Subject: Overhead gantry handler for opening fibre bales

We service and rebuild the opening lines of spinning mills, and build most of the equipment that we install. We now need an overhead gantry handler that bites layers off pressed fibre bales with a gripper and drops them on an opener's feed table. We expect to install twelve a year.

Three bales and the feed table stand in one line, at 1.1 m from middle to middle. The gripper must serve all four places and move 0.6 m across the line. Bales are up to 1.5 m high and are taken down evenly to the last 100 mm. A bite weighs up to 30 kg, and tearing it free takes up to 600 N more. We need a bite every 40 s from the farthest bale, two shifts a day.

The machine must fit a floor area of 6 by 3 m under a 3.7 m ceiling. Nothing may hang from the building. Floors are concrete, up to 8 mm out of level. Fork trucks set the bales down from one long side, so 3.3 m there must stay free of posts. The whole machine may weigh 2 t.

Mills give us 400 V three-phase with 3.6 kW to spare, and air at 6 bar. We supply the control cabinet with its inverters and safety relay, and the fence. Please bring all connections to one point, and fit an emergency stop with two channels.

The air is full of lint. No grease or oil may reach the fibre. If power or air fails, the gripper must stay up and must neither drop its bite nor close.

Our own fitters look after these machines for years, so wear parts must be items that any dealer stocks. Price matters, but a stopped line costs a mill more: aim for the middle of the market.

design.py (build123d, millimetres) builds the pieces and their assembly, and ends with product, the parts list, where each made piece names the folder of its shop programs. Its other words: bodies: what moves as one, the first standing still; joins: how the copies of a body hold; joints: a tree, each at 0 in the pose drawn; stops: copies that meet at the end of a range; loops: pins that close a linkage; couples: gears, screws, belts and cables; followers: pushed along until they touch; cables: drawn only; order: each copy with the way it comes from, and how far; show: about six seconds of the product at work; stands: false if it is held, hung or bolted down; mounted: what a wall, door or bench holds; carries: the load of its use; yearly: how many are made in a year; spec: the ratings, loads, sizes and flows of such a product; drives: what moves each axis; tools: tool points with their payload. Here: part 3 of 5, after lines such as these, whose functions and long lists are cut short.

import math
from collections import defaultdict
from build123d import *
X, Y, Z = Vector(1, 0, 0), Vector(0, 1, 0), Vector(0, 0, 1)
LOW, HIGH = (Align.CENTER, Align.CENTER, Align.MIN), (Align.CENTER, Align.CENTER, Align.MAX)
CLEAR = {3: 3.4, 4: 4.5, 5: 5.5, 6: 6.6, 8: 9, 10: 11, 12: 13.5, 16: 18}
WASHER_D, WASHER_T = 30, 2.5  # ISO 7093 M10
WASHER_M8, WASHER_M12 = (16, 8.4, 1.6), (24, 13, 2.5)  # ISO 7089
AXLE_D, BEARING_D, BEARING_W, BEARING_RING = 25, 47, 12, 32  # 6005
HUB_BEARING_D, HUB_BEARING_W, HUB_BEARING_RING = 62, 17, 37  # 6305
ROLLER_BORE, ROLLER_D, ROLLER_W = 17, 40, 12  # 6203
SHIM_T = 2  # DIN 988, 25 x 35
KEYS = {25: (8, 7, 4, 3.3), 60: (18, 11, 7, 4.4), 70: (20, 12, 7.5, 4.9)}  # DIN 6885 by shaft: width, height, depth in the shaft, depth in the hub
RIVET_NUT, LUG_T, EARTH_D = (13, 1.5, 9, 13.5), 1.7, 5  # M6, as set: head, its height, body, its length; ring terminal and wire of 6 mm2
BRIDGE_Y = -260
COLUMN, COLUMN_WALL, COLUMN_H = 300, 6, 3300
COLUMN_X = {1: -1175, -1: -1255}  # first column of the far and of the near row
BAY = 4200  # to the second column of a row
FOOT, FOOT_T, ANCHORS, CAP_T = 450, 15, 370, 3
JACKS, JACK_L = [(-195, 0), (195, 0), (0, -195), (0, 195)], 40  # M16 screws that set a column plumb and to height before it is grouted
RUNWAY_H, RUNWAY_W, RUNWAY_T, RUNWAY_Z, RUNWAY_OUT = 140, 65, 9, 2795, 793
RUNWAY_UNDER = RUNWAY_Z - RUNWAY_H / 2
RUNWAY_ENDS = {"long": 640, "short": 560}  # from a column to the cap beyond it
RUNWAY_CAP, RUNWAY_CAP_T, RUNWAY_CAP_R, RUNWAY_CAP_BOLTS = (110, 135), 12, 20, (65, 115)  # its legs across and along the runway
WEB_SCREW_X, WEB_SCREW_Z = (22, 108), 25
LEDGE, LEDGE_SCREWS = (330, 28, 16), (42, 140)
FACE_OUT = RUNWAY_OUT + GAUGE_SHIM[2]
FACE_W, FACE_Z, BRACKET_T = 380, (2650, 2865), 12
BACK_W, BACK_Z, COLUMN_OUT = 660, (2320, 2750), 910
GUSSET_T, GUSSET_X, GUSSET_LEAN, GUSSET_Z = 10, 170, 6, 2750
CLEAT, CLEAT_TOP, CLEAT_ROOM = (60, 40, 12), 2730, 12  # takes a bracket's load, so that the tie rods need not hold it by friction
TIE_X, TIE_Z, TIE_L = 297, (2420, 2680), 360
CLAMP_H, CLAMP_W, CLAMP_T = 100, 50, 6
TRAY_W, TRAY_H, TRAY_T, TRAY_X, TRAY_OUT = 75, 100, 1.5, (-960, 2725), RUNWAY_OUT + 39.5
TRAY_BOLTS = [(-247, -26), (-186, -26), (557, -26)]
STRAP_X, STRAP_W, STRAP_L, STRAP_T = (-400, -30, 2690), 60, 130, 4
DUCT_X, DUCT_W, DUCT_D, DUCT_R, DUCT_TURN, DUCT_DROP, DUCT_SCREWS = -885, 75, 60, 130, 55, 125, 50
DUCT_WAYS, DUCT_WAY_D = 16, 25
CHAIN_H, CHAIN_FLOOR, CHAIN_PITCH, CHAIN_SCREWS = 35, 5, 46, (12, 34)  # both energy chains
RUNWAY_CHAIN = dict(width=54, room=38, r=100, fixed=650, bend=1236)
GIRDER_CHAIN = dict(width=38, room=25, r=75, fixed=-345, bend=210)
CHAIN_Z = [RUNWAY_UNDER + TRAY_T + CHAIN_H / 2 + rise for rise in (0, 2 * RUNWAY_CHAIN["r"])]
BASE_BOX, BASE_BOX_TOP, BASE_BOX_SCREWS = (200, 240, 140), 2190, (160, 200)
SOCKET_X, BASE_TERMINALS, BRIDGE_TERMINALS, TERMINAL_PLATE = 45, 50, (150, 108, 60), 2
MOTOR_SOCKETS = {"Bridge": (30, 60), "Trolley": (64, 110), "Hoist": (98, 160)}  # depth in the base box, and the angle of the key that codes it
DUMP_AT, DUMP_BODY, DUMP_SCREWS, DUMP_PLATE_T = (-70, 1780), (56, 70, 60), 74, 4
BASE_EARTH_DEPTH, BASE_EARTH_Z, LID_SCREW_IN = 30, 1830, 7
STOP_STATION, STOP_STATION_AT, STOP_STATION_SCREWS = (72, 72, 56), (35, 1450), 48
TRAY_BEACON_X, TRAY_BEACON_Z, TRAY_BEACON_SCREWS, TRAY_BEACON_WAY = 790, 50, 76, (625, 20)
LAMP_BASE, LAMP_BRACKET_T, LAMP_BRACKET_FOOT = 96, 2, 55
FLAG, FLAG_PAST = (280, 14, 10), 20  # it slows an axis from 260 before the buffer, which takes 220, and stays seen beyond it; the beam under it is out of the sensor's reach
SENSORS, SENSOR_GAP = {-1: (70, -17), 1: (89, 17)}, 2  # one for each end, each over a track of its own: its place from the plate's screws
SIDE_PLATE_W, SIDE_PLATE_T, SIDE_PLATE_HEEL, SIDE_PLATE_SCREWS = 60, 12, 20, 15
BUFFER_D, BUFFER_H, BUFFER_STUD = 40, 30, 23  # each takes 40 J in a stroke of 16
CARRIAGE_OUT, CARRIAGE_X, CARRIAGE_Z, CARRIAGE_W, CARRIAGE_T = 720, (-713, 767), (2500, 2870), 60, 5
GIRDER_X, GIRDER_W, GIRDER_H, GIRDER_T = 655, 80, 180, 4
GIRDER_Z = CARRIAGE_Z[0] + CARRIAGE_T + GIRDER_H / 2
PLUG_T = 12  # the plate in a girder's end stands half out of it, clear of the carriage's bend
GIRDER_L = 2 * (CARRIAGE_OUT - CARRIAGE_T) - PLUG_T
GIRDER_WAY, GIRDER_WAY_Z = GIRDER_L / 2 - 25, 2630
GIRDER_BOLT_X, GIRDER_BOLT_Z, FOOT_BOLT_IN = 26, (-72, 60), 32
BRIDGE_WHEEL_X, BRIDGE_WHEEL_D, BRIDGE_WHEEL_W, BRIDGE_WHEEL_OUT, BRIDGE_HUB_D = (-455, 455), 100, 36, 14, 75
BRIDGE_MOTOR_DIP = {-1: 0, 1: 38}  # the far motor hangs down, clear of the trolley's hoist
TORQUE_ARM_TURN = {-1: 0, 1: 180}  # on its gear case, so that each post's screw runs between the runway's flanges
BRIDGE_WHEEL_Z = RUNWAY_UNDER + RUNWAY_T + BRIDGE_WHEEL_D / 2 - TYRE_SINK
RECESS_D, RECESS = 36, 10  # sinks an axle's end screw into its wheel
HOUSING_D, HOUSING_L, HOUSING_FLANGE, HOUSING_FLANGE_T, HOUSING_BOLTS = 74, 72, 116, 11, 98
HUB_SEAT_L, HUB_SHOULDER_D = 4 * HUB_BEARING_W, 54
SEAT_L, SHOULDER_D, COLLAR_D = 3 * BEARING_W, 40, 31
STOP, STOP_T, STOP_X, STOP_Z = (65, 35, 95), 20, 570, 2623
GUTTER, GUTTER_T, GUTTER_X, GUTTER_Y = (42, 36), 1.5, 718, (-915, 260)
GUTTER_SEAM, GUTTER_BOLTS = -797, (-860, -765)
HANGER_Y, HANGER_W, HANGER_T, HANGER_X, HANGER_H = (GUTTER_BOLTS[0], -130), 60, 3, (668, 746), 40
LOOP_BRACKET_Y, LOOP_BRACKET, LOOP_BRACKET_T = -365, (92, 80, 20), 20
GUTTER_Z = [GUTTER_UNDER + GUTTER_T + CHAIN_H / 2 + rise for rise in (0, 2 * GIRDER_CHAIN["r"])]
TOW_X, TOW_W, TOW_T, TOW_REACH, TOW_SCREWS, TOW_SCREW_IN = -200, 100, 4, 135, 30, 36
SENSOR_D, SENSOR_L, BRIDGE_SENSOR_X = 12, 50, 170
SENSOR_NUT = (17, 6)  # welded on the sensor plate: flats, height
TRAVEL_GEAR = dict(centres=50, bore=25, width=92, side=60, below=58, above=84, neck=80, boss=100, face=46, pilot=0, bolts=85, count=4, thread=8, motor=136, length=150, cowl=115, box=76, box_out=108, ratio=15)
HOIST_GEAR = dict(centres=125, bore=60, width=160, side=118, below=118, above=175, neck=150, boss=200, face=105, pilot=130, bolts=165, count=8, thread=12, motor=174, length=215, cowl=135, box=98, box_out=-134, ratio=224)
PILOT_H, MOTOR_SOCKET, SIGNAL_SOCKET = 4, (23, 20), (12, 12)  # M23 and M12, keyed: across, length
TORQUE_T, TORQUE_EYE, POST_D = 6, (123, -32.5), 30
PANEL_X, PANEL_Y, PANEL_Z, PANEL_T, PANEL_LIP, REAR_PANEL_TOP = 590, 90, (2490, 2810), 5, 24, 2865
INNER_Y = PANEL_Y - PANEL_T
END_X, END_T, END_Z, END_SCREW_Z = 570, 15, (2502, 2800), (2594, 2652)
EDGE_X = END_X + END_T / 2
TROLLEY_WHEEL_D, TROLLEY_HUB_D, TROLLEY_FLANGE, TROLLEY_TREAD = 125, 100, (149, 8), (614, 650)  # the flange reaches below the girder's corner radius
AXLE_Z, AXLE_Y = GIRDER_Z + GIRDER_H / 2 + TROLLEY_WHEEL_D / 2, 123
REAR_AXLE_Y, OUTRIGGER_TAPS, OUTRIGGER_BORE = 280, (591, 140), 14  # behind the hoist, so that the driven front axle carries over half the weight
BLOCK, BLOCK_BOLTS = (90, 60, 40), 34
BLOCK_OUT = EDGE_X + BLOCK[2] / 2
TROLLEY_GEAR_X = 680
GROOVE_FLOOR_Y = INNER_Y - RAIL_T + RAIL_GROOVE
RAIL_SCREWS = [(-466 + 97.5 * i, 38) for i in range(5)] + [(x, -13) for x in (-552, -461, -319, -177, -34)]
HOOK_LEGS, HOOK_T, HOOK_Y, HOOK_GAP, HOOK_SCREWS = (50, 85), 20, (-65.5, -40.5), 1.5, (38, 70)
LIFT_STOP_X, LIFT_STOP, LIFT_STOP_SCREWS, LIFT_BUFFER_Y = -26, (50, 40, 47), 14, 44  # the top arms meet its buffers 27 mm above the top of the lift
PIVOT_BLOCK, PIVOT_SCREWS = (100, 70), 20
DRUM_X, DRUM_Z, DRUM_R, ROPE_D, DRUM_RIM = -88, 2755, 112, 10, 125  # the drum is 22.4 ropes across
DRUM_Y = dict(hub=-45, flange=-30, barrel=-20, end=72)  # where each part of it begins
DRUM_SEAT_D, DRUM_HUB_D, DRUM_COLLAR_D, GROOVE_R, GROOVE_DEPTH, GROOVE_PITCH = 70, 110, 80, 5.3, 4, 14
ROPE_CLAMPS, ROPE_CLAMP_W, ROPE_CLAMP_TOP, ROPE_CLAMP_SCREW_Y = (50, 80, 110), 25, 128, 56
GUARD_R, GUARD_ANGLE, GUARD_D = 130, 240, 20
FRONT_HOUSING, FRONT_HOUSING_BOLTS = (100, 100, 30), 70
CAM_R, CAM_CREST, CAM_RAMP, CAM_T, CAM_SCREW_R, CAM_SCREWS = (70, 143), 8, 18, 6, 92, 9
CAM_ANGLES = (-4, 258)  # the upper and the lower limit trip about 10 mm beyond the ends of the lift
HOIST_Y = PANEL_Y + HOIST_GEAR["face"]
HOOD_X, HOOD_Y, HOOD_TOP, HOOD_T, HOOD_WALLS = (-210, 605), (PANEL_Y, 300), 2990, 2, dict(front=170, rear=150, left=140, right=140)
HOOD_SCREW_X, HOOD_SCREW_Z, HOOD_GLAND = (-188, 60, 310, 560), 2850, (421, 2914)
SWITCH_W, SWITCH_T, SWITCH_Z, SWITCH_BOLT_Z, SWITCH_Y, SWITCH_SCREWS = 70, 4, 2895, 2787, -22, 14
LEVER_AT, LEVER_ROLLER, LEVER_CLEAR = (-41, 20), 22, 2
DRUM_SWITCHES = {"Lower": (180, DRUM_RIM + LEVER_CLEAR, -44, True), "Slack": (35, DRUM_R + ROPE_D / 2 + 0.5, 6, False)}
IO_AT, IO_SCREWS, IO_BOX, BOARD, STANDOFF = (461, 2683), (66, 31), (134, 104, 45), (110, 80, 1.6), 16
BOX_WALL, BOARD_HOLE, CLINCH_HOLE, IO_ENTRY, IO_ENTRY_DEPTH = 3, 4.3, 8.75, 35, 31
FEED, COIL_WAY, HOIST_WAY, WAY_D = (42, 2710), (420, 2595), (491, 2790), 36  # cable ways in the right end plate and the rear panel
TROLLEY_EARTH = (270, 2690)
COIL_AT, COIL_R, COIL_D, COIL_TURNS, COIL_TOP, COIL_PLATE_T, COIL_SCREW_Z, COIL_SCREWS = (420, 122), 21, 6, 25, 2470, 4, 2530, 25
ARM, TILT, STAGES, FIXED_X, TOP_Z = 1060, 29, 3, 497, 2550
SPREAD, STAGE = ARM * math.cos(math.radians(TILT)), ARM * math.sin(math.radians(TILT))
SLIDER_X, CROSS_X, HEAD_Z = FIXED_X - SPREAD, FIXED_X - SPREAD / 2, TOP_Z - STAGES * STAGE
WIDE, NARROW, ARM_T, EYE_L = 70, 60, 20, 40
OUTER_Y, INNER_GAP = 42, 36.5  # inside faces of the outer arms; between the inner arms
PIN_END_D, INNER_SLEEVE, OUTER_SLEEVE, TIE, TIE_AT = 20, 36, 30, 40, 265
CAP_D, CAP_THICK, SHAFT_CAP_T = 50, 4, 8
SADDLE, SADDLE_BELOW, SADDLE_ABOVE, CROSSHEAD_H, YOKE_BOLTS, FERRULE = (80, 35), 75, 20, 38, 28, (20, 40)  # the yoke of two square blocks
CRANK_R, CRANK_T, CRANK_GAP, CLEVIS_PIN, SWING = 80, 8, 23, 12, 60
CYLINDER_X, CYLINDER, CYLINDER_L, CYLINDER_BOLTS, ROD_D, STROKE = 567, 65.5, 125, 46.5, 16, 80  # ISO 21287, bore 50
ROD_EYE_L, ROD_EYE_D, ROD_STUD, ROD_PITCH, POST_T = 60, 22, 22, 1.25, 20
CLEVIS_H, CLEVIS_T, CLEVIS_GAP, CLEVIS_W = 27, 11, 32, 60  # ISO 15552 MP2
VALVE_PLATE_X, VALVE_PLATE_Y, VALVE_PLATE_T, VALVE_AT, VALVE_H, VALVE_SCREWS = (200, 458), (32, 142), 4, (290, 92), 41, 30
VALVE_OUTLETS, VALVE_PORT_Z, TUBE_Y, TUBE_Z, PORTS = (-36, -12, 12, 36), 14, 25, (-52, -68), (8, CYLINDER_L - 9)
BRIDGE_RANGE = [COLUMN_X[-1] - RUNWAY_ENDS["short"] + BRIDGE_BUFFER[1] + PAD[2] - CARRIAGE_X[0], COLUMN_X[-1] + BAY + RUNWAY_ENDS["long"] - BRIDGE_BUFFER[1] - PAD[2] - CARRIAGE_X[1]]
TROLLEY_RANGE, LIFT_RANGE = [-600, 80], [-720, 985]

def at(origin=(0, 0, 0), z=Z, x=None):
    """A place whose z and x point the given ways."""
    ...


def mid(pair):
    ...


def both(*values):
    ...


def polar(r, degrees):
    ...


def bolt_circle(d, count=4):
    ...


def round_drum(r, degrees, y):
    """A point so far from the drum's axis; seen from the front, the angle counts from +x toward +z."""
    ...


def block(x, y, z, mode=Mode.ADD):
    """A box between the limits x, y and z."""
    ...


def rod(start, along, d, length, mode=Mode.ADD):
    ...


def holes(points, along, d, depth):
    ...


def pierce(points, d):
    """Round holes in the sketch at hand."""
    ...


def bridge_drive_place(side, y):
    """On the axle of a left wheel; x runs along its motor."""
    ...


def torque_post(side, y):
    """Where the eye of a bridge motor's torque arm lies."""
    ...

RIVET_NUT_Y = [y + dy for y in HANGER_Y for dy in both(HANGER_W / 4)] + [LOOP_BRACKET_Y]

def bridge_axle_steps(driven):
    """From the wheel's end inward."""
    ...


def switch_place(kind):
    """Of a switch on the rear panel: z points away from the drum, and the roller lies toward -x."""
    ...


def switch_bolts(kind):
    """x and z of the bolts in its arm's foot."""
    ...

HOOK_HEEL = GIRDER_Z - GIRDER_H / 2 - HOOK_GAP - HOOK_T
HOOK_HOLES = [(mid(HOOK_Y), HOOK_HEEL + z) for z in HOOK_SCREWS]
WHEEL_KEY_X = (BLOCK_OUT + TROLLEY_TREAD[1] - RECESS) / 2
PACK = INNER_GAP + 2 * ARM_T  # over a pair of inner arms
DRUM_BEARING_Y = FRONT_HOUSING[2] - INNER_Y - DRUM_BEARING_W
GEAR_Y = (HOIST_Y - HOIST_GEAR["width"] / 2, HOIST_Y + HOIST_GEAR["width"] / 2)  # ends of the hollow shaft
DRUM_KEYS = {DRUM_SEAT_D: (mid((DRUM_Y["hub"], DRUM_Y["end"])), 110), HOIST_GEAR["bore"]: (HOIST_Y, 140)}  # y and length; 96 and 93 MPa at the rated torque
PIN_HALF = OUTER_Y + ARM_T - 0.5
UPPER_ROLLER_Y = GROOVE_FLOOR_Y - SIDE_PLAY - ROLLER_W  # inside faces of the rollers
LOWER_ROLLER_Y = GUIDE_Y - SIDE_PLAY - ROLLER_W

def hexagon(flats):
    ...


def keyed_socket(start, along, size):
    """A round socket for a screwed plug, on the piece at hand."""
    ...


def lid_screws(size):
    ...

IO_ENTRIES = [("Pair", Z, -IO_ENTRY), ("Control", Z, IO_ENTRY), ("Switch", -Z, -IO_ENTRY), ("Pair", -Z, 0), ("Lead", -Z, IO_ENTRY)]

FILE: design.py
def make_tray_beacon_base():
    with BuildPart() as base:
        with BuildSketch():
            RectangleRounded(LAMP_BASE, LAMP_BASE, 8)
        extrude(amount=22)
        rod((0, 0, 22), Z, 80, 14)
        with Locations((0, 0, 22)), PolarLocations(41, 24):  # ribs round the collar
            Box(4, 3, 12, align=LOW)
        holes([(x, y, 22) for x in both(LAMP_BASE / 2 - 9) for y in both(LAMP_BASE / 2 - 9)], -Z, 7, 4)  # sunk screws of its cover
        rod((0, 0, 36), Z, 22, 28)  # lamp
        rod((-LAMP_BASE / 2, 0, 11), -X, 16, 16)  # gland
        holes([(x, 0, 0) for x in both(TRAY_BEACON_SCREWS / 2)], Z, 6, 14)
    return base.part


def make_limit_switch():
    with BuildPart() as switch:
        block((-30, 34), both(15), (0, 30))
        block((-52, -30), both(13), (3, 29))
        keyed_socket((34, 0, 15), X, SIGNAL_SOCKET)
        holes([(LEVER_AT[0], -13, LEVER_AT[1])], Y, 8.1, 20)
        holes([(x, 0, 0) for x in both(SWITCH_SCREWS)], Z, CLEAR[4], 30)
    return switch.part


def make_limit_switch_lever():
    """The roller hangs over the drum's rim, where a cam lifts it."""
    x, z = LEVER_AT
    roller = Vector(DRUM_X, -17, DRUM_Z + DRUM_RIM + LEVER_CLEAR + LEVER_ROLLER / 2 - SWITCH_Z)
    with BuildPart() as lever:
        with BuildSketch(Plane.XZ.offset(17)):
            SlotCenterPoint(((roller.X + x) / 2, (roller.Z + z) / 2), LEVER_AT, 12)
        extrude(amount=3)
        rod((x, -17, z), Y, 8, 23.8)
        rod(roller, Y, LEVER_ROLLER, 22)
    return lever.part


def make_ferrule():
    with BuildPart() as ferrule:
        Cylinder(FERRULE[0] / 2, FERRULE[1] - 0.2, align=LOW)
        rod((0, 0, 0), Z, ROPE_D + 0.6, FERRULE[1] + CROSSHEAD_H)
    return ferrule.part


def make_bulkhead_fitting():
    with BuildPart() as fitting:
        extrude(hexagon(15), 5)
        Cylinder(6, 14, align=LOW)
        Cylinder(6, 16, align=HIGH)
        holes([(0, 0, -16)], Z, COIL_D + 0.2, 30)
    return fitting.part


def make_valve():
    with BuildPart() as valve:
        block((-45, 45), both(17), (0, VALVE_H))
        block((45, 82), both(14), (3, 30))  # both coils
        keyed_socket((82, 0, VALVE_PORT_Z), X, SIGNAL_SOCKET)
        keyed_socket((65, -14, VALVE_PORT_Z), -Y, (8, 8))  # passes the bale sensor on
        rod((0, 0, VALVE_H), Z, 22, 12)  # flow control
        for y in both(8):
            rod((-45, y, 28), -X, 10, 8)  # frees a check valve by hand
        for x in VALVE_OUTLETS:
            rod((x, -17, VALVE_PORT_Z), -Y, 12, 10)
        rod((0, 17, VALVE_PORT_Z), Y, 12, 10)  # supply
        holes([(x, 0, 0) for x in both(VALVE_SCREWS)], Z, CLEAR[4], VALVE_H)
    return valve.part


def make_cylinder_body():
    """The rear face is z = 0, the rod comes out at +z, the ports face +x."""
    corners = [(x, y, 0) for x in both(CYLINDER_BOLTS / 2) for y in both(CYLINDER_BOLTS / 2)]
    with BuildPart() as body:
        with BuildSketch():
            RectangleRounded(CYLINDER, CYLINDER, 6)
        extrude(amount=CYLINDER_L)
        with BuildSketch(Plane.XY.offset(10)):  # grooves for sensors
            with Locations(*[(x, y) for x in both(9) for y in both(CYLINDER / 2)]):
                Rectangle(5, 6)
            with Locations(*[(-CYLINDER / 2, y) for y in both(9)]):
                Rectangle(6, 5)
        extrude(amount=CYLINDER_L - 10, mode=Mode.SUBTRACT)
        holes(corners, Z, 8, 16)
        holes([(0, 0, 12)], Z, 50, CYLINDER_L - 30)
        holes([(0, 0, 12)], Z, ROD_D + 0.1, CYLINDER_L)
        holes([(CYLINDER / 2, 0, z) for z in PORTS], -X, 9.73, 7)  # G1/8
        for z, way in zip(PORTS, (Z, -Z)):  # on to each side of the piston
            holes([(CYLINDER / 2, 0, z)], -X, 5, 16)
            holes([(CYLINDER / 2 - 13, 0, z)], way, 4, 10)
    return body.part


def make_cylinder_rod():
    piston, end = 12 + STROKE, CYLINDER_L + 8 + STROKE
    with BuildPart() as piece:
        rod((0, 0, piston), Z, 49.9, CYLINDER_L - 18 - piston)
        rod((0, 0, piston), Z, ROD_D, end - piston)
        rod((0, 0, end), Z, 12, ROD_STUD)
    return piece.part


def make_cylinder_clevis():
    with BuildPart() as clevis:
        with BuildSketch():
            RectangleRounded(CYLINDER, CYLINDER, 6)
            pierce([(x, y) for x in both(CYLINDER_BOLTS / 2) for y in both(CYLINDER_BOLTS / 2)], CLEAR[8])
        extrude(amount=CLEVIS_T)
        block(both(CLEVIS_W / 2), both(12), (CLEVIS_T, CLEVIS_H))
        rod((-CLEVIS_W / 2, 0, CLEVIS_H), X, 24, CLEVIS_W)
        block(both(CLEVIS_GAP / 2), both(13), (CLEVIS_T, CLEVIS_H + 13), Mode.SUBTRACT)
        holes([(-CLEVIS_W / 2, 0, CLEVIS_H)], X, CLEVIS_PIN, CLEVIS_W)
    return clevis.part


def make_air_fitting():
    with BuildPart() as fitting:
        extrude(hexagon(13), 5)
        Cylinder(5.5, 14, align=LOW)
        Cylinder(9.73 / 2, 6, align=HIGH)
        holes([(0, 0, -6)], Z, 4, 20)
    return fitting.part


# ======== Where each copy sits, what it moves with, and the order in which it goes in ========

# Welds are MAG fillets, with 309L wire at the stainless teeth. The guide plates are stitched, and the seams round sleeves and journals are dressed flush.
# Small laser-cut pieces are tumbled and large plates chamfered. Sawn ends, gussets, aprons and the hood are brushed by hand before they are welded or coated.
# Screws are of class 8.8 or better. All but those of the lids, the earth studs, the column feet and the limit cams are set with medium thread locker.

PLACES, BODIES, JOINS, ORDER = defaultdict(list), defaultdict(list, frame=[]), [], []

class Stage:
    """The steps that build one group, or the whole machine."""

    def __init__(self, name, body, frame=Location(), within=None):
        """Without a name, its steps are those of the stage within, or of the machine."""
        self.name, self.body, self.frame = name, body, frame
        self.steps = [] if name else within.steps if within else ORDER

    def step(self, copies, way, travel):
        way = (Location((0, 0, 0), self.frame.orientation) * Pos(way)).position
        self.steps.append({"put": list(copies), "from": [round(v, 4) for v in way], "travel": travel})

    def copy(self, piece, place, body=None):
        PLACES[piece].append(self.frame * place)
        name = f"{piece}-{len(PLACES[piece])}"
        BODIES[body or self.body].append(name)
        return name

    def put(self, piece, *places, way=Z, travel=100, body=None, to=(), by="weld"):
        """Copies that go in together, each joined to those named in to."""
        copies = [self.copy(piece, place, body) for place in places]
        self.step(copies, way, travel)
        JOINS.extend([copy, other, by] for copy in copies for other in to)
        return copies

    def screw(self, piece, points, out, body=None, travel=None):
        length = piece.rpartition("x")[2]
        return self.put(piece, *[at(p, out) for p in points], way=out, travel=travel or (int(length) + 5 if length.isdigit() else 30), body=body)

    def unit(self, parts, place, way, travel):
        """The parts of one bought unit: (piece, body)."""
        copies = [self.copy(piece, place, body) for piece, body in parts]
        self.step(copies, way, travel)
        return copies

    def fit(self, group, way=Z, travel=100):
        ORDER.append({"group": group.name, "steps": group.steps})
        self.step(["@" + group.name], way, travel)

    def shaft_end(self, point, out, body, cap="Large washer"):
        """A washer and a screw on the end of a pin or an axle."""
        self.screw(cap, [point], out, body)
        thick, length = {"Large washer": (WASHER_T, 20), "Pin cap": (CAP_THICK, 20), "Shaft cap": (SHAFT_CAP_T, 25)}[cap]
        self.screw(f"Button screw M10x{length}", [Vector(point) + out * thick], out, body)

    def gland(self, d, point, out, sheet):
        self.screw(f"Gland M{d}", [point], out)
        self.screw(f"Gland nut M{d}", [Vector(point) - out * sheet], -out)

    def bulkhead(self, point, out, sheet):
        self.screw("Bulkhead fitting", [point], out)
        self.screw("Lock nut", [Vector(point) - out * sheet], -out, travel=15)

    def bolt(self, screw, points, out, grip, body=None, travel=None):
        """Screws whose heads bear at the points, and their nuts."""
        self.screw(screw, points, out, body, travel)
        self.screw("Nut " + screw.split()[-1].partition("x")[0], [Vector(p) - out * grip for p in points], -out, body, 14)

    def lid(self, piece, size, place, travel=100):
        """place: that of its box."""
        top = Stage(None, self.body, self.frame * place * Pos(0, 0, size[2]), self)
        top.put(piece, at(), travel=travel)
        top.screw("Button screw M4x12", [(x, y, BOX_WALL) for x, y in lid_screws(size)], Z)

    def entries(self, box, size, entries, centre):
        for kind, side, x in entries:
            along = Vector(abs(side.X), 0, abs(side.Z))
            wall = centre + Vector(side.X * (size[0] - BOX_WALL) / 2 + x, 0, side.Z * (size[1] - BOX_WALL) / 2)
            self.put(f"{kind} grommet", at(wall - along * BOX_WALL / 2, along), way=-along, travel=15, to=box, by="press")

    def grommets(self, kind, points, along):
        """points: where each hole begins; they are pushed in from that side."""
        self.put(f"{kind} grommet", *[at(p, along) for p in points], way=-along, travel=15)

    def bearing(self, place, way, travel, turning, kind="Bearing"):
        """Gives its outer and its inner ring."""
        return self.unit([(f"{kind} outer ring", self.body), (f"{kind} inner ring", turning)], place, way, travel)

    def tyre(self, kind, place, way, body, wheel):
        band, tread = self.unit([(f"{kind} tyre band", body), (f"{kind} tyre", body)], place, way, 200)
        JOINS.append([band, *wheel, "press"])
        NAMED[body].append(tread)

    def sensor_plate(self, name, plate, way):
        """A sensor plate with its welded nuts."""
        group = Stage(name, self.body)
        sheet = group.put("Sensor plate", plate)
        group.put("Sensor nut", *[plate * Pos(x, y, SIDE_PLATE_T) for x, y in SENSORS.values()], travel=30, to=sheet)
        self.fit(group, way)

    def sensors(self, plate, track):
        """Two in a sensor plate, over flags that lie at the height track."""
        spots = [sensor_at(plate, end, track) for end in SENSORS]
        self.put("Sensor", *map(at, spots), travel=60)
        self.screw("Lock nut", [(p.X, p.Y, plate.position.Z + SIDE_PLATE_T + SENSOR_NUT[1]) for p in spots], Z, travel=60)

    def switch(self, place, lever, travel):
        site = Stage(None, self.body, place, self)
        NAMED[lever] = site.unit([("Limit switch", self.body), ("Limit switch lever", lever)], at(), Z, travel)
        site.screw("Socket screw M4x35", [(x, 0, 30) for x in both(SWITCH_SCREWS)], Z)
        SWITCHES[lever] = place

    def gearmotor(self, size, place, output, rotor, way, travel, turned=0):
        """turned: how far the case is turned from the keyway."""
        parts = [(f"{size} {part}", self.body) for part in ("gear case", "motor housing", "stator", "brake", "encoder", "cowl")]
        copies = [self.copy(piece, place, body) for piece, body in parts]
        copies += [self.copy(f"{size} worm wheel", place * Rot(0, 0, -turned), output), self.copy(f"{size} rotor", place, rotor)]
        self.step(copies, way, travel)
        GEARMOTORS[output] = dict(stator=copies[2], wheel=copies[6], rotor=copies[7], body=rotor, on=self.body, place=self.frame * place, gear=HOIST_GEAR if size == "Hoist" else TRAVEL_GEAR)


GEARMOTORS, SWITCHES, NAMED = {}, {}, defaultdict(list)
SIDES = {-1: "near", 1: "far"}
HANDS = {-1: "left", 1: "right"}
TRAY_Y, RUNWAY_TOP, GIRDER_TOP = BRIDGE_Y - TRAY_OUT, RUNWAY_Z + RUNWAY_H / 2, GIRDER_Z + GIRDER_H / 2
AXLES = {-1: -AXLE_Y, 1: REAR_AXLE_Y}
BRIDGE_PLATE = at((BRIDGE_SENSOR_X, BRIDGE_Y - CARRIAGE_OUT + TOW_SCREW_IN, CARRIAGE_Z[1]), Z, -Y)
TROLLEY_PLATES = {g: at((g * OUTRIGGER_TAPS[0], OUTRIGGER_TAPS[1], AXLE_Z - BLOCK[0] / 2 - SIDE_PLATE_T), Z, X * g) for g in HANDS}
BENDS = {"runway chain": at((RUNWAY_CHAIN["bend"], TRAY_Y, mid(CHAIN_Z)), -Y, X), "girder chain": at((GUTTER_X, GIRDER_CHAIN["bend"], mid(GUTTER_Z)), X, Y)}
GIRDER_CHAIN_END = OUTRIGGER_TAPS[1] - CHAIN_PITCH / 2


def sensor_at(plate, end, track):
    """The face of the sensor that watches one end of a travel."""
    spot = (plate * Pos(SENSORS[end])).position
    return Vector(spot.X, spot.Y, track + FLAG[2] + SENSOR_GAP)


def flag_places(plate, track, along, travel):
    return [at(sensor_at(plate, end, track) + along * (stop + end * (FLAG_PAST - FLAG[0] / 2)) - Z * (FLAG[2] + SENSOR_GAP), Z, along) for end, stop in zip(SENSORS, travel)]


def build_column(main, s, i):
    """One column with its bracket, in a frame whose y points away from the bridge."""
    frame = at((COLUMN_X[s] + i * BAY, BRIDGE_Y, 0), Z, X * s)
    name, centre = f"{SIDES[s]} column {i + 1}", COLUMN_OUT + COLUMN / 2
    column = Stage(name, "frame", frame)
    foot = column.put("Column foot", at((0, centre, 0)))
    tube = column.put("Column" if i else "Stop column" if s > 0 else "Supply column", at((0, centre, FOOT_T)), to=foot)
    column.put("Column cap", at((0, centre, COLUMN_H - CAP_T)), to=tube)
    column.put("Cleat", at((0, COLUMN_OUT, CLEAT_TOP - CLEAT[1] / 2), -Y), way=-Y, to=tube)
    column.put("Jack nut", *[at((x, centre + y, FOOT_T)) for x, y in JACKS], travel=30, to=foot)
    column.screw(f"Hex bolt M16x{JACK_L}", [(x, centre + y, JACK_L) for x, y in JACKS], Z)
    NAMED["feet"] += foot
    main.fit(column, Z, 200)
    bracket = Stage(name + " bracket", "frame", frame)
    back = bracket.put("Bracket back", at((0, COLUMN_OUT, 0), -Y))
    leans = [at((g * GUSSET_X, FACE_OUT + BRACKET_T, GUSSET_Z), (math.cos(math.radians(GUSSET_LEAN)), 0, g * math.sin(math.radians(GUSSET_LEAN))), Y) for g in HANDS]
    gussets = bracket.put("Bracket gusset", *leans, way=-Y, to=back)
    bracket.put("Bracket face", at((0, FACE_OUT + BRACKET_T, 0), -Y), way=-Y, to=gussets)
    bracket.put("Runway ledge", at((0, FACE_OUT, RUNWAY_UNDER - LEDGE[1] / 2), -Y), way=-Y)
    bracket.screw("Button screw M8x25", [(x, FACE_OUT - LEDGE[2], RUNWAY_UNDER - LEDGE[1] / 2) for x in both(*LEDGE_SCREWS)], -Y)
    main.fit(bracket, Y * -s, 200)
    site, rear = Stage(None, "frame", frame), COLUMN_OUT + COLUMN
    site.put("Clamp bar", *[at((0, rear, z), Y) for z in TIE_Z], way=Y)
    ties = [(x, z) for x in both(TIE_X) for z in TIE_Z]
    site.screw("Tie rod", [(x, rear + 30, z) for x, z in ties], Y, travel=TIE_L + 30)
    site.screw("Nut M16", [(x, rear + CLAMP_T, z) for x, z in ties], Y)
    site.screw("Nut M16", [(x, COLUMN_OUT - BRACKET_T, z) for x, z in ties], -Y)
    if not i and s > 0:
        x, z = STOP_STATION_AT
        station = [site.copy("Stop station", at((x, COLUMN_OUT, z), -Y)), site.copy("Stop button", at((x, COLUMN_OUT - STOP_STATION[2], z), -Y))]
        site.step(station, -Y, 50)
        site.screw("Socket screw M4x10", [(x, COLUMN_OUT - 4, z + dz) for dz in both(STOP_STATION_SCREWS / 2)], -Y, travel=80)
    if not i and s < 0:
        z = BASE_BOX_TOP - BASE_BOX[1] / 2
        site.put("Base box", at((0, COLUMN_OUT, z), -Y), way=-Y)
        site.put("Base terminals", at((0, COLUMN_OUT - BOX_WALL, z), -Y), way=-Y, travel=160)
        site.screw("Button screw M6x12", [(x, COLUMN_OUT - BOX_WALL - TERMINAL_PLATE, z + dz) for x in both(BASE_BOX_SCREWS[0] / 2) for dz in both(BASE_BOX_SCREWS[1] / 2)], -Y, travel=160)
        under = BASE_BOX_TOP - BASE_BOX[1]
        site.screw("Control socket", [(-SOCKET_X, TRAY_OUT, under)], -Z)
        site.screw("Gland nut M32", [(-SOCKET_X, TRAY_OUT, under + BOX_WALL)], Z)
        for motor, (depth, _) in MOTOR_SOCKETS.items():
            site.screw(f"{motor} socket", [(SOCKET_X, COLUMN_OUT - depth, under)], -Z)
            site.screw("Socket nut", [(SOCKET_X, COLUMN_OUT - depth, under + BOX_WALL)], Z)
        site.bulkhead((0, TRAY_OUT, under), -Z, BOX_WALL)
        for x in (0, -SOCKET_X):
            site.gland(12, (x, COLUMN_OUT - BASE_EARTH_DEPTH, under), -Z, BOX_WALL)
        site.lid("Base box lid", BASE_BOX, at((0, COLUMN_OUT, z), -Y))
        site.put("Earth lug M6", at((0, COLUMN_OUT, BASE_EARTH_Z), -Y, Z), way=-Y, travel=20)
        site.screw("Button screw M6x10", [(0, COLUMN_OUT - LUG_T, BASE_EARTH_Z)], -Y)
        x, z = DUMP_AT
        site.put("Dump valve", at((x, COLUMN_OUT, z), -Y), way=-Y)
        site.screw("Button screw M6x12", [(x + dx, COLUMN_OUT - DUMP_PLATE_T, z) for dx in both(DUMP_SCREWS / 2)], -Y, travel=110)


def build_runway(main, s):
    columns = (COLUMN_X[s], COLUMN_X[s] + BAY)
    runway = Stage(f"{SIDES[s]} runway", "frame")
    channel = runway.put("Runway", at((mid(columns), BRIDGE_Y + s * RUNWAY_OUT, RUNWAY_Z), Y * -s, X * -s))
    NAMED["runways"] += channel
    if s < 0:
        runway.put("Tray strap", *[at((x, TRAY_Y, RUNWAY_UNDER - STRAP_T)) for x in STRAP_X], way=-Z, to=channel)
        runway.put("Flag", *flag_places(BRIDGE_PLATE, RUNWAY_TOP, X, BRIDGE_RANGE), to=channel)
    main.fit(runway, Y * -s, 200)
    main.put("Gauge shim", *[at((x, BRIDGE_Y + s * FACE_OUT, RUNWAY_Z), Y * -s, X * s) for x in columns], travel=130)
    y = BRIDGE_Y + s * (RUNWAY_OUT - RUNWAY_T)
    main.screw("Button screw M10x25", [(x + dx, y, RUNWAY_Z + dz) for x in columns for dx in both(*WEB_SCREW_X) for dz in both(WEB_SCREW_Z)], Y * -s, travel=110)


def build_runway_end(main, s, g):
    x, back = COLUMN_X[s] + BAY * (g > 0) + g * RUNWAY_ENDS["long" if s * g < 0 else "short"], BRIDGE_Y + s * RUNWAY_OUT
    end, y = Stage(f"{SIDES[s]} {HANDS[g]} runway end", "frame"), BRIDGE_Y + s * (CARRIAGE_OUT - CARRIAGE_T / 2)
    end.put("Runway cap", at((x, back, RUNWAY_Z), Z * (-g * s), X * g))
    NAMED["bridge buffers", g] += end.screw("Bridge buffer", [(x, y, RUNWAY_Z)], X * -g)
    end.screw("Nut M10", [(x + g * RUNWAY_CAP_T, y, RUNWAY_Z)], X * g)
    main.fit(end, X * g, 200)
    main.bolt("Button screw M10x35", [(x - g * dx, back - s * RUNWAY_T, RUNWAY_Z + dz) for dx in RUNWAY_CAP_BOLTS for dz in both(WEB_SCREW_Z)], Y * -s, RUNWAY_T + RUNWAY_CAP_T, travel=110)


def build_tray(main):
    tray = Stage("runway tray", "frame")
    sheet = tray.put("Runway tray", at((0, TRAY_Y, RUNWAY_UNDER)))
    tray.grommets("Tray", [(TRAY_BEACON_WAY[0], TRAY_Y - TRAY_W / 2, RUNWAY_UNDER + TRAY_BEACON_WAY[1])], Y)
    tray.put("Lamp bracket", at((TRAY_BEACON_X, TRAY_Y - TRAY_W / 2, RUNWAY_UNDER)), way=-Y)
    lamp = Vector(TRAY_BEACON_X, TRAY_Y - TRAY_W / 2 - LAMP_BRACKET_T, RUNWAY_UNDER + TRAY_BEACON_Z)
    tray.step([tray.copy("Tray beacon base", at(lamp, -Y)), tray.copy("Tray beacon dome", at(lamp - Y * 36, -Y))], -Y, 50)
    tray.screw("Hex bolt M6x12", [lamp + Vector(x, LAMP_BRACKET_T + TRAY_T, 0) for x in both(TRAY_BEACON_SCREWS / 2)], Y)
    tray.bolt("Button screw M6x25", [(x, TRAY_Y + y, RUNWAY_UNDER + TRAY_T) for x, y in TRAY_BOLTS[:2]], Z, TRAY_T, travel=130)
    tray.bolt("Button screw M6x10", [(x, TRAY_Y + y, RUNWAY_UNDER) for x, y in TRAY_BOLTS[2:]], -Z, TRAY_T)
    main.fit(tray, Z, 200)
    main.put("Cable duct", at((DUCT_X, TRAY_Y, RUNWAY_UNDER)), way=Y, travel=200)
    main.put("Cable bush", *[at((DUCT_X + x, TRAY_Y, RUNWAY_UNDER + TRAY_T)) for x in both(DUCT_WAYS)], travel=130, to=sheet, by="press")
    for xs, under in (([x + dx for x in STRAP_X for dx in both(STRAP_W / 4)], STRAP_T), ([DUCT_X + dx for dx in both(DUCT_SCREWS)], 2)):
        main.bolt("Button screw M6x12", [(x, TRAY_Y, RUNWAY_UNDER + TRAY_T) for x in xs], Z, TRAY_T + under, travel=130)


def build_arm(stage, kind, z, solid):
    """One arm, in a frame whose x runs along it. Gives its body, and the pieces that hold its three bores."""
    mouth = Z * (z if kind == "Inner" else -z)
    if solid:
        return stage.put(f"Top {kind.lower()} arm", at((0, 0, z), mouth)) * 4
    tube = stage.put(f"{kind} tube", at((0, 0, z)))
    bosses = stage.put(f"{kind} sleeve", at((0, 0, z - ARM_T / 2)), travel=40, to=tube)
    for g in HANDS:
        bosses += stage.put(f"{kind} eye", at((g * ARM / 2, 0, z), mouth, X * g), way=X * g, to=tube)
    return tube + bosses


def shim_place(x, z, s):
    return at((x, s * (OUTER_Y - SHIM_T), z), Y * s)


def arm_frame(k, rise):
    """Middle of stage k: x along the arm, z toward the viewer."""
    c, s = polar(1, TILT)
    return at((CROSS_X, 0, TOP_Z - (k + 0.5) * STAGE), -Y, (c, 0, rise * s))


def build_yoke():
    yoke = Stage("rope yoke", "rope yoke", at((CROSS_X, 0, TOP_Z - STAGE / 2)))
    saddle = yoke.put("Rope saddle", at())
    yoke.put("Saddle bush", at((0, -12.5, 0), Y), way=-Y, travel=40, to=saddle, by="press")
    yoke.put("Yoke spacer", *[at((x, 0, SADDLE_ABOVE)) for x in both(YOKE_BOLTS)])
    yoke.put("Rope ferrule", at((0, 0, SADDLE_ABOVE)))
    yoke.put("Rope crosshead", at((0, 0, SADDLE_ABOVE + FERRULE[1])))
    yoke.screw("Socket screw M10x160", [(x, 0, -SADDLE_BELOW) for x in both(YOKE_BOLTS)], -Z)
    return yoke


def build_scissor():
    scissor, pins = Stage("scissor", "trolley"), []
    for k in range(STAGES):
        inner = Stage(f"inner arms {k + 1}", f"inner arms {k + 1}", arm_frame(k, -1))
        rear = build_arm(inner, "Inner", -(INNER_GAP + ARM_T) / 2, not k)
        ties = inner.put("Arm tie", *[at((x, 0, 0)) for x in both(TIE_AT)], to=rear[:1])
        half = Stage(f"front inner arm {k + 1}", inner.body, inner.frame)
        front = build_arm(half, "Inner", (INNER_GAP + ARM_T) / 2, not k)
        inner.fit(half)
        JOINS.extend([tie, front[0], "weld"] for tie in ties)
        for s, arm in ((-1, rear), (1, front)):
            for x, boss in zip((0, -ARM / 2, ARM / 2), arm[1:]):
                inner.put("Pivot bush", at((x, 0, s * PACK / 2), Z * s), way=Z * s, travel=30, to=[boss], by="press")
        scissor.fit(inner, -Y, 150)
    scissor.fit(build_yoke(), Vector(math.sin(math.radians(TILT)), 0, math.cos(math.radians(TILT))), 200)
    pivot = Stage("pivot block", "trolley")
    piece = pivot.put("Pivot block", at((FIXED_X, 0, TOP_Z), -Y))
    for s in SIDES:
        pivot.put("Pivot bush", at((FIXED_X, s * PACK / 2, TOP_Z), Y * s), way=Y * s, travel=30, to=piece, by="press")
    scissor.fit(pivot)
    for k in range(STAGES):
        body, top = f"outer arms {k + 1}", TOP_Z - k * STAGE
        spots = [(FIXED_X, top, "Pin cap" if k else "Large washer"), (CROSS_X, top - STAGE / 2, "Large washer"), (SLIDER_X, top - STAGE, "Pin cap")][:2 if k == STAGES - 1 else 3]
        scissor.put("Scissor pin", *[at((x, -PIN_HALF, z), Y) for x, z, _ in spots], way=-Y, travel=130, body=body)
        pins += [(body, *spot) for spot in spots]
    lower = scissor.put("Lower roller axle", at((SLIDER_X, 0.5 - LOWER_ROLLER_Y - ROLLER_W, HEAD_Z), Y), way=-Y, body="outer arms 3")
    for s in SIDES:  # the shim rings are picked, from 1 to 3, to leave each joint 0.5 of end play
        for body, x, z, _ in pins:
            scissor.put("Shim ring", shim_place(x, z, s), way=Y * s, travel=70, body=body)
        for k in range(STAGES):
            outer = Stage(f"{SIDES[s]} outer arm {k + 1}", f"outer arms {k + 1}", arm_frame(k, 1))
            build_arm(outer, "Outer", -s * (OUTER_Y + ARM_T / 2), not k)
            scissor.fit(outer, Y * s)
        for body, x, z, cap in pins:
            scissor.shaft_end((x, s * (OUTER_Y + ARM_T), z), Y * s, body, cap)
    upper = scissor.put("Upper roller axle", at((SLIDER_X, 0.5 - UPPER_ROLLER_Y - ROLLER_W, TOP_Z), Y), way=-Y, travel=160, body="inner arms 1")
    for s in SIDES:
        scissor.put("Shim ring", shim_place(SLIDER_X, TOP_Z, s), way=Y * s, travel=50, body="inner arms 1")
        scissor.put("Roller spacer", at((SLIDER_X, s * OUTER_Y, TOP_Z), Y * s), way=Y * s, travel=50, body="inner arms 1")
        scissor.put("Roller", at((SLIDER_X, s * UPPER_ROLLER_Y, TOP_Z), Y * s), way=Y * s, travel=30, body="inner arms 1", to=upper, by="press")
        scissor.put("Roller", at((SLIDER_X, s * LOWER_ROLLER_Y, HEAD_Z), Y * s), way=Y * s, travel=30, body="outer arms 3", to=lower, by="press")
    return scissor


def key_place(shaft, z):
    """A key in its seat on +x of a shaft along z."""
    return at((shaft / 2 - KEYS[shaft][2], 0, z), X, Z)


def build_drum():
    """In a frame on the drum's axis, z to the rear."""
    drum, bore = Stage("drum", "drum", at((DRUM_X, 0, DRUM_Z), Y)), HOIST_GEAR["bore"]
    shaft = drum.put("Drum shaft", at())
    drum.put("Key 20x12x110", key_place(DRUM_SEAT_D, DRUM_KEYS[DRUM_SEAT_D][0]), way=X, travel=20)
    drum.put("Drum", at(), travel=340, to=shaft, by="press")
    drum.put("Drum spacer", at((0, 0, DRUM_Y["end"])), travel=220)
    drum.put("Key 18x11x140", key_place(bore, DRUM_KEYS[bore][0]), way=X, travel=20)
    for angle in ROPE_CLAMPS:
        out = Vector(polar(1, -angle))
        drum.put("Rope clamp", at((0, 0, 0), Z.cross(out), Z), way=out, travel=30)
        drum.screw("Hex bolt M10x35", [out * ROPE_CLAMP_TOP + Z * ROPE_CLAMP_SCREW_Y], out)
    drum.put("Limit cam", *[at((0, 0, DRUM_Y["flange"]), -Z, polar(1, -cam)) for cam in CAM_ANGLES], way=-Z)
    drum.screw("Hex bolt M6x16", [(*polar(CAM_SCREW_R, angle - cam), DRUM_Y["flange"] - CAM_T) for cam in CAM_ANGLES for angle in both(CAM_SCREWS)], -Z)
    # The bearing is pressed into its housing on the bench; a sleeve through the housing's back then presses the inner ring onto the shaft
    support = Stage("drum bearing", "trolley", drum.frame)
    housing = support.put("Front housing", at((0, 0, -INNER_Y)))
    outer, inner = support.bearing(at((0, 0, DRUM_BEARING_Y)), Z, 40, "drum", "Drum bearing")
    drum.fit(support, -Z, 40)
    JOINS.extend([[outer, *housing, "press"], [inner, *shaft, "press"]])
    return drum


def build_rail(stage, s):
    """A guide rail on its panel, with the lift's stop."""
    stage.put("Guide rail", at((0, s * INNER_Y, TOP_Z), Y * -s), way=Y * -s)
    for piece, in_groove in (("Button screw M8x16", False), ("Button screw M8x12", True)):
        stage.screw(piece, [(x, s * PANEL_Y, TOP_Z - s * z) for x, z in RAIL_SCREWS if (abs(z) < ROLLER_D / 2) == in_groove], Y * s)
    stage.put("Lift stop", at((LIFT_STOP_X, s * GROOVE_FLOOR_Y, TOP_Z), Y * -s), way=Y * -s)
    stage.screw("Socket screw M8x55", [(LIFT_STOP_X + x, s * (GROOVE_FLOOR_Y - LIFT_STOP[2]), TOP_Z) for x in both(LIFT_STOP_SCREWS)], Y * -s)
    stage.screw("Buffer", [(LIFT_STOP_X, s * LIFT_BUFFER_Y, TOP_Z - LIFT_STOP[1] / 2)], -Z)


def build_front_panel():
    panel = Stage("front panel", "trolley")
    panel.put("Front panel", at())
    build_rail(panel, -1)
    panel.put("Switch bracket", at(), way=Y)
    panel.bolt("Hex bolt M6x16", [(x, -PANEL_Y, SWITCH_BOLT_Z) for x in both(SWITCH_SCREWS)], -Y, PANEL_T + SWITCH_T)
    panel.switch(at((0, SWITCH_Y, SWITCH_Z)), "switch lever", 100)
    x, z = IO_AT
    corners, floor = [(x + dx, z + dz) for dx in both(IO_SCREWS[0] / 2) for dz in both(IO_SCREWS[1] / 2)], BOX_WALL - INNER_Y
    box = panel.put("Board box", at((x, -INNER_Y, z), Y), way=Y)
    panel.entries(box, IO_BOX, IO_ENTRIES, Vector(x, IO_ENTRY_DEPTH - INNER_Y, z))
    panel.screw("Standoff", [(u, floor, v) for u, v in corners], Y, travel=60)
    panel.screw("Button screw M4x14", [(u, -PANEL_Y, v) for u, v in corners], -Y)
    panel.put("Distribution board", at((x, floor + STANDOFF, z), Y), way=Y)
    panel.screw("Socket screw M4x10", [(u, floor + STANDOFF + BOARD[2], v) for u, v in corners], Y, travel=50)
    return panel


def build_axle_block(s, g, turning):
    """A block with its two bearings, in a frame on the axle whose z points to the wheel."""
    group = Stage(f"{SIDES[s]} {HANDS[g]} axle block", "trolley", at((g * BLOCK_OUT, AXLES[s], AXLE_Z), X * g, Z * (-s * g)))
    piece = group.put("Axle block" if s < 0 else "Outrigger", at())
    first = group.bearing(at((0, 0, -SEAT_L)), Z, 50, turning)
    group.put("Outer spacer", at((0, 0, -2 * BEARING_W)), travel=40)
    group.put("Inner spacer", at((0, 0, -2 * BEARING_W)), travel=40, body=turning)
    second = group.bearing(at((0, 0, -BEARING_W)), Z, 30, turning)
    JOINS.extend([outer, *piece, "press"] for outer, _ in (first, second))
    return group, (first[1], second[1])


def build_trolley_wheel(axle, shaft, s, g):
    group, rings = build_axle_block(s, g, axle.body)
    axle.fit(group, X * g, 200)
    JOINS.extend([ring, *shaft, "press"] for ring in rings)
    axle.put("Key 8x7x32", at((0, AXLES[s], AXLE_Z), X * g) * key_place(AXLE_D, WHEEL_KEY_X), way=Y, travel=20)
    wheel = axle.put("Trolley wheel", at((g * BLOCK_OUT, AXLES[s], AXLE_Z), X * g), way=X * g, travel=200)
    axle.tyre("Trolley", at((g * TROLLEY_TREAD[0], AXLES[s], AXLE_Z), X * g), X * g, axle.body, wheel)
    if s > 0 or g < 0:
        axle.shaft_end((g * (TROLLEY_TREAD[1] - RECESS), AXLES[s], AXLE_Z), X * g, axle.body)


def side_plate_screws(plate, z=0):
    return [(plate * Pos(0, y, z)).position for y in both(SIDE_PLATE_SCREWS)]


def build_travel_drive(name, on, place, output, arm_side, turned=0, arm_turn=0):
    """A travel gearmotor with its torque arm on one side."""
    drive, half = Stage(name, on, place), TRAVEL_GEAR["width"] / 2
    drive.gearmotor("Travel", at(), output, name + " rotor", Z, 100, turned)
    drive.put("Torque arm", at((0, 0, arm_side * half - TORQUE_T * (arm_side < 0)), Z, polar(1, arm_turn)), way=Z * arm_side)
    drive.screw("Button screw M8x20", [(x, y, arm_side * (half + TORQUE_T)) for x, y in bolt_circle(TRAVEL_GEAR["bolts"])], Z * arm_side)
    return drive

def build_trolley():
    trolley = Stage("trolley", "trolley")
    trolley.put("Rear panel", at())
    trolley.grommets("Panel", [(x, PANEL_Y, z) for x, z in (COIL_WAY, HOIST_WAY)], -Y)
    build_rail(trolley, 1)
    for kind in DRUM_SWITCHES:
        place = switch_place(kind)
        out = place.z_axis.direction
        trolley.put(f"{kind} switch arm", at((place.position.X, INNER_Y, place.position.Z), out, Y.cross(out)), way=-Y)
        trolley.bolt("Hex bolt M6x16", [(x, INNER_Y - SWITCH_T, z) for x, z in switch_bolts(kind)], -Y, SWITCH_T + PANEL_T)
    trolley.put("Rope guard", at(round_drum(GUARD_R, GUARD_ANGLE, INNER_Y), -Y), way=-Y)
    trolley.screw("Hex bolt M10x20", [round_drum(GUARD_R, GUARD_ANGLE, PANEL_Y)], Y)
    stud = Vector(TROLLEY_EARTH[0], PANEL_Y, TROLLEY_EARTH[1])
    trolley.put("Earth lug M6", at(stud, Y, Z), way=Y, travel=20)
    trolley.bolt("Hex bolt M6x12", [stud + Y * LUG_T], Y, LUG_T + PANEL_T)
    trolley.put("Left end plate", at((-END_X - END_T, 0, 0), X), way=-Y)
    trolley.put("Right end plate", at((END_X, 0, 0), X), way=-Y)
    trolley.screw("Button screw M8x20", [(x, PANEL_Y, z) for x in both(EDGE_X) for z in END_SCREW_Z], Y)
    trolley.grommets("Bundle", [(END_X, *FEED)], X)
    post = Vector(END_X, TORQUE_EYE[0] - AXLE_Y, AXLE_Z + TORQUE_EYE[1])
    trolley.put("Long post", at(post + X * END_T, X), way=X)
    trolley.screw("Hex bolt M10x30", [post], -X)
    trolley.gearmotor("Hoist", at((DRUM_X, HOIST_Y, DRUM_Z), -Y), "drum", "hoist rotor", Y, 100)
    for piece, on_top in (("Washer M12", 0), ("Hex bolt M12x25", WASHER_M12[2])):  # on bare steel; eight hold 4.0 kN each at the peak torque, and slip at 7
        trolley.screw(piece, [(DRUM_X + x, INNER_Y - on_top, DRUM_Z + z) for x, z in bolt_circle(HOIST_GEAR["bolts"], HOIST_GEAR["count"])], -Y)
    trolley.fit(build_drum(), -Y, 400)
    trolley.shaft_end((DRUM_X, GEAR_Y[1], DRUM_Z), Y, "drum", "Shaft cap")
    for kind in DRUM_SWITCHES:
        trolley.switch(switch_place(kind), f"{kind.lower()} switch lever", 60)
    trolley.fit(build_scissor(), -Y, 250)
    trolley.screw("Hex bolt M10x35", [(END_X + END_T, y, TOP_Z + z) for y in both(PIVOT_SCREWS) for z in both(PIVOT_SCREWS)], X)
    trolley.fit(build_front_panel(), -Y, 200)
    trolley.lid("Board box lid", IO_BOX, at((IO_AT[0], -INNER_Y, IO_AT[1]), Y), 140)
    trolley.screw("Button screw M8x20", [(x, -PANEL_Y, z) for x in both(EDGE_X) for z in END_SCREW_Z], -Y)
    trolley.screw("Hex bolt M10x30", [(DRUM_X + x, -PANEL_Y, DRUM_Z + z) for x in both(FRONT_HOUSING_BOLTS / 2) for z in both(FRONT_HOUSING_BOLTS / 2)], -Y)
    for s, hands, name in ((-1, (-1, 1), "cross shaft"), (1, (-1,), "left rear wheel"), (1, (1,), "right rear wheel")):
        axle = Stage(name, name)
        if s < 0:
            shaft = axle.put("Cross shaft", at((0, -AXLE_Y, AXLE_Z), X))
            axle.put("Shaft tube", at((0, -AXLE_Y, AXLE_Z), X), way=-X, travel=2 * TROLLEY_GEAR_X)
        else:
            shaft = axle.put("Stub axle", at((hands[0] * (BLOCK_OUT - SEAT_L - 8), REAR_AXLE_Y, AXLE_Z), X * hands[0]))
        for g in hands:
            build_trolley_wheel(axle, shaft, s, g)
        trolley.fit(axle, Y * s)
        trolley.screw("Socket screw M8x80", [(g * EDGE_X, s * (PANEL_Y + BLOCK[1]), AXLE_Z + z) for g in hands for z in both(BLOCK_BOLTS)], Y * s, travel=260)
    trolley.sensor_plate("trolley sensor plate", TROLLEY_PLATES[-1], -Z)
    trolley.screw("Button screw M6x25", side_plate_screws(TROLLEY_PLATES[-1]), -Z)
    trolley.sensors(TROLLEY_PLATES[-1], GIRDER_TOP)
    axis, centre = at((0, -AXLE_Y, AXLE_Z), X), TROLLEY_GEAR_X + TRAVEL_GEAR["width"] / 2
    trolley.put("Gear spacer", axis * at((0, 0, TROLLEY_TREAD[1] - RECESS)), way=X, travel=150, body="cross shaft")
    trolley.put("Key 8x7x40", axis * key_place(AXLE_D, centre), way=Y, travel=20, body="cross shaft")
    trolley.fit(build_travel_drive("trolley motor", "trolley", axis * at((0, 0, centre)), "cross shaft", -1), X, 150)
    trolley.shaft_end((TROLLEY_GEAR_X + TRAVEL_GEAR["width"], -AXLE_Y, AXLE_Z), X, "cross shaft")
    trolley.screw("Hex bolt M10x20", [(TROLLEY_GEAR_X, post.Y, post.Z)], X)
    hood = Stage("hood", "trolley")
    sheet = hood.put("Hood", at((0, 0, HOOD_TOP)))
    hood.put("Clinch nut", *[at((x, PANEL_Y + HOOD_T, HOOD_SCREW_Z), Y) for x in HOOD_SCREW_X], way=Y, travel=20, to=sheet, by="press")
    hood.gland(32, (HOOD_GLAND[0], PANEL_Y, HOOD_GLAND[1]), -Y, HOOD_T)
    trolley.fit(hood, Z, 300)
    trolley.screw("Button screw M6x12", [(x, INNER_Y, HOOD_SCREW_Z) for x in HOOD_SCREW_X], -Y)
    trolley.put("Coil bracket", at((COIL_AT[0], 0, 0)), way=Y)
    trolley.screw("Button screw M5x10", [(COIL_AT[0] + x, PANEL_Y + COIL_PLATE_T, COIL_SCREW_Z) for x in both(COIL_SCREWS)], Y)
    trolley.bulkhead((COIL_AT[0] - COIL_R, COIL_AT[1], COIL_TOP), -Z, COIL_PLATE_T)
    trolley.gland(12, (COIL_AT[0] + COIL_R, COIL_AT[1], COIL_TOP), -Z, COIL_PLATE_T)
    for g in HANDS:
        trolley.put("Hook", at((g * (END_X + END_T), mid(HOOK_Y), HOOK_HEEL), Y * -g, X * g), way=X * g)
        trolley.screw("Button screw M8x35", [(g * (END_X + END_T + HOOK_T), y, z) for y, z in HOOK_HOLES], X * g)
    return trolley


def build_girder(g):
    girder, inside = Stage(f"{HANDS[g]} girder", "bridge"), g * (GIRDER_X - GIRDER_W / 2)
    tube = girder.put(f"{HANDS[g].capitalize()} girder", at((g * GIRDER_X, BRIDGE_Y, GIRDER_Z)))
    NAMED["girders"] += tube
    stops = {s: s * (PANEL_Y + BUFFER_H) + end for s, end in zip(SIDES, TROLLEY_RANGE)}
    under = GIRDER_Z - GIRDER_H / 2
    for s in SIDES:
        nuts = [at((g * GIRDER_X + x, BRIDGE_Y + s * (CARRIAGE_OUT - FOOT_BOLT_IN), under + GIRDER_T), Z, Y) for x in both(GIRDER_BOLT_X - 4)]
        girder.put("Weld nut", *nuts, way=Y * s, travel=40, to=tube)
        girder.put("Girder plug", at((g * GIRDER_X, BRIDGE_Y + (s * GIRDER_L - g * PLUG_T) / 2, GIRDER_Z), Y * g, X * -g), way=Y * s, to=tube)
        girder.put("Trolley stop", at((inside, stops[s], STOP_Z), Z * (-g * s), X * -g), way=X * -g, to=tube)
    if g < 0:
        girder.put("Flag", *flag_places(TROLLEY_PLATES[-1], GIRDER_TOP, Y, TROLLEY_RANGE), to=tube)
        girder.grommets("Girder", [(inside, BRIDGE_Y + y, GIRDER_WAY_Z) for y in both(GIRDER_WAY)], -X)
    for s in SIDES:
        NAMED["trolley buffers", s] += girder.screw("Buffer", [(g * STOP_X, stops[s], STOP_Z)], Y * -s)
    if g > 0:
        girder.put("Rivet nut", *[at((HANGER_X[0] + 10, y, under), -Z) for y in RIVET_NUT_Y], way=-Z, travel=20, to=tube, by="crimp")
        under -= RIVET_NUT[1]
        girder.put("Tray hanger", *[at((0, y, under - HANGER_T)) for y in HANGER_Y], way=-Z)
        girder.screw("Button screw M6x20", [(HANGER_X[0] + 10, y, under - HANGER_T) for y in RIVET_NUT_Y[:-1]], -Z)
        girder.put("Loop bracket", at((HANGER_X[0] + LOOP_BRACKET[0], LOOP_BRACKET_Y, under - LOOP_BRACKET[2]), Y, -X), way=-Z)
        girder.screw("Button screw M6x35", [(HANGER_X[0] + 10, LOOP_BRACKET_Y, under - LOOP_BRACKET[2])], -Z)
        floor = under + GUTTER_T
        for piece in ("Girder tray", "Girder tray end"):
            girder.put(piece, at((GUTTER_X, 0, under), Z, Y), travel=200)
        girder.put("Tray coupler", at((GUTTER_X, mid(GUTTER_BOLTS), floor), Z, Y))
        for y, hanger in zip(GUTTER_BOLTS, (HANGER_T, 0)):
            girder.bolt("Button screw M6x12", [(GUTTER_X, y, floor + GUTTER_T)], Z, 2 * GUTTER_T + hanger, travel=60)
        girder.screw("Button screw M6x12", [(GUTTER_X, LOOP_BRACKET_Y, floor)], Z, travel=60)
        girder.put("Girder chain bracket", at((GUTTER_X, GIRDER_CHAIN["fixed"], floor), Z, Y))
        girder.screw("Button screw M6x8", [(GUTTER_X, GIRDER_CHAIN["fixed"] + y, under) for y in CHAIN_SCREWS], -Z)
        girder.put("Girder chain", BENDS["girder chain"], body="girder chain")
    return girder


def build_bridge_wheel(carriage, s, g):
    """In a frame on the axle at the carriage's outer face, z inward. The left wheels are driven."""
    x, driven, turning = BRIDGE_WHEEL_X[g > 0], g < 0, f"{SIDES[s]} {HANDS[g]} wheel"
    frame = at((x, BRIDGE_Y + s * CARRIAGE_OUT, BRIDGE_WHEEL_Z), Y * -s)
    hub, seat = Stage(turning + " hub", "bridge", frame), bridge_axle_steps(driven)[0][1]
    hub.put("Wheel housing", at((0, 0, CARRIAGE_T)))
    inner = hub.bearing(at((0, 0, CARRIAGE_T + HUB_SEAT_L - HUB_BEARING_W)), -Z, 80, turning, "Hub bearing")
    hub.put("Outer hub spacer", at((0, 0, CARRIAGE_T + HUB_BEARING_W)), way=-Z, travel=60)
    hub.put("Inner hub spacer", at((0, 0, CARRIAGE_T + HUB_BEARING_W)), way=-Z, travel=60, body=turning)
    outer = hub.bearing(at((0, 0, CARRIAGE_T)), -Z, 30, turning, "Hub bearing")
    hub.put("Drive axle" if driven else "Idle axle", at((0, 0, -BRIDGE_WHEEL_OUT - seat)), way=-Z, travel=220, body=turning, to=(inner[1], outer[1]), by="press")
    carriage.fit(hub, Y * -s)
    site, end = Stage(None, "bridge", frame, carriage), CARRIAGE_T + HUB_SEAT_L + BEARING_W
    site.screw("Button screw M8x16", [(u, v, 0) for u, v in bolt_circle(HOUSING_BOLTS)], -Z)
    site.put("Key 8x7x20", key_place(AXLE_D, -BRIDGE_WHEEL_OUT - seat / 2), way=X, travel=20, body=turning)
    wheel = site.put("Bridge wheel", at((0, 0, -BRIDGE_WHEEL_OUT), -Z), way=-Z, body=turning)
    site.tyre("Bridge", at((0, 0, -BRIDGE_WHEEL_OUT), -Z), -Z, turning, wheel)
    site.shaft_end((0, 0, RECESS - BRIDGE_WHEEL_OUT - BRIDGE_WHEEL_W), -Z, turning)
    site.put("Inner spacer", at((0, 0, end - BEARING_W)), travel=120, body=turning)
    if driven:
        width = TRAVEL_GEAR["width"]
        post = torque_post(s, BRIDGE_Y + s * CARRIAGE_OUT)
        carriage.put("Short post", at(post - Y * s * CARRIAGE_T, Y * -s), way=Y * -s)
        carriage.screw("Button screw M10x20", [post], Y * s)
        site.put("Key 8x7x40", key_place(AXLE_D, end - 0.5 + width / 2), way=X, travel=20, body=turning)
        place = bridge_drive_place(s, BRIDGE_Y + s * (CARRIAGE_OUT - end - width / 2))
        carriage.fit(build_travel_drive(f"{SIDES[s]} bridge motor", "bridge", place, turning, s, BRIDGE_MOTOR_DIP[s], TORQUE_ARM_TURN[s]), Y * -s, 150)
        carriage.screw("Hex bolt M10x20", [post - Y * s * end], Y * -s)
        end += width
    site.shaft_end((0, 0, end), Z, turning)
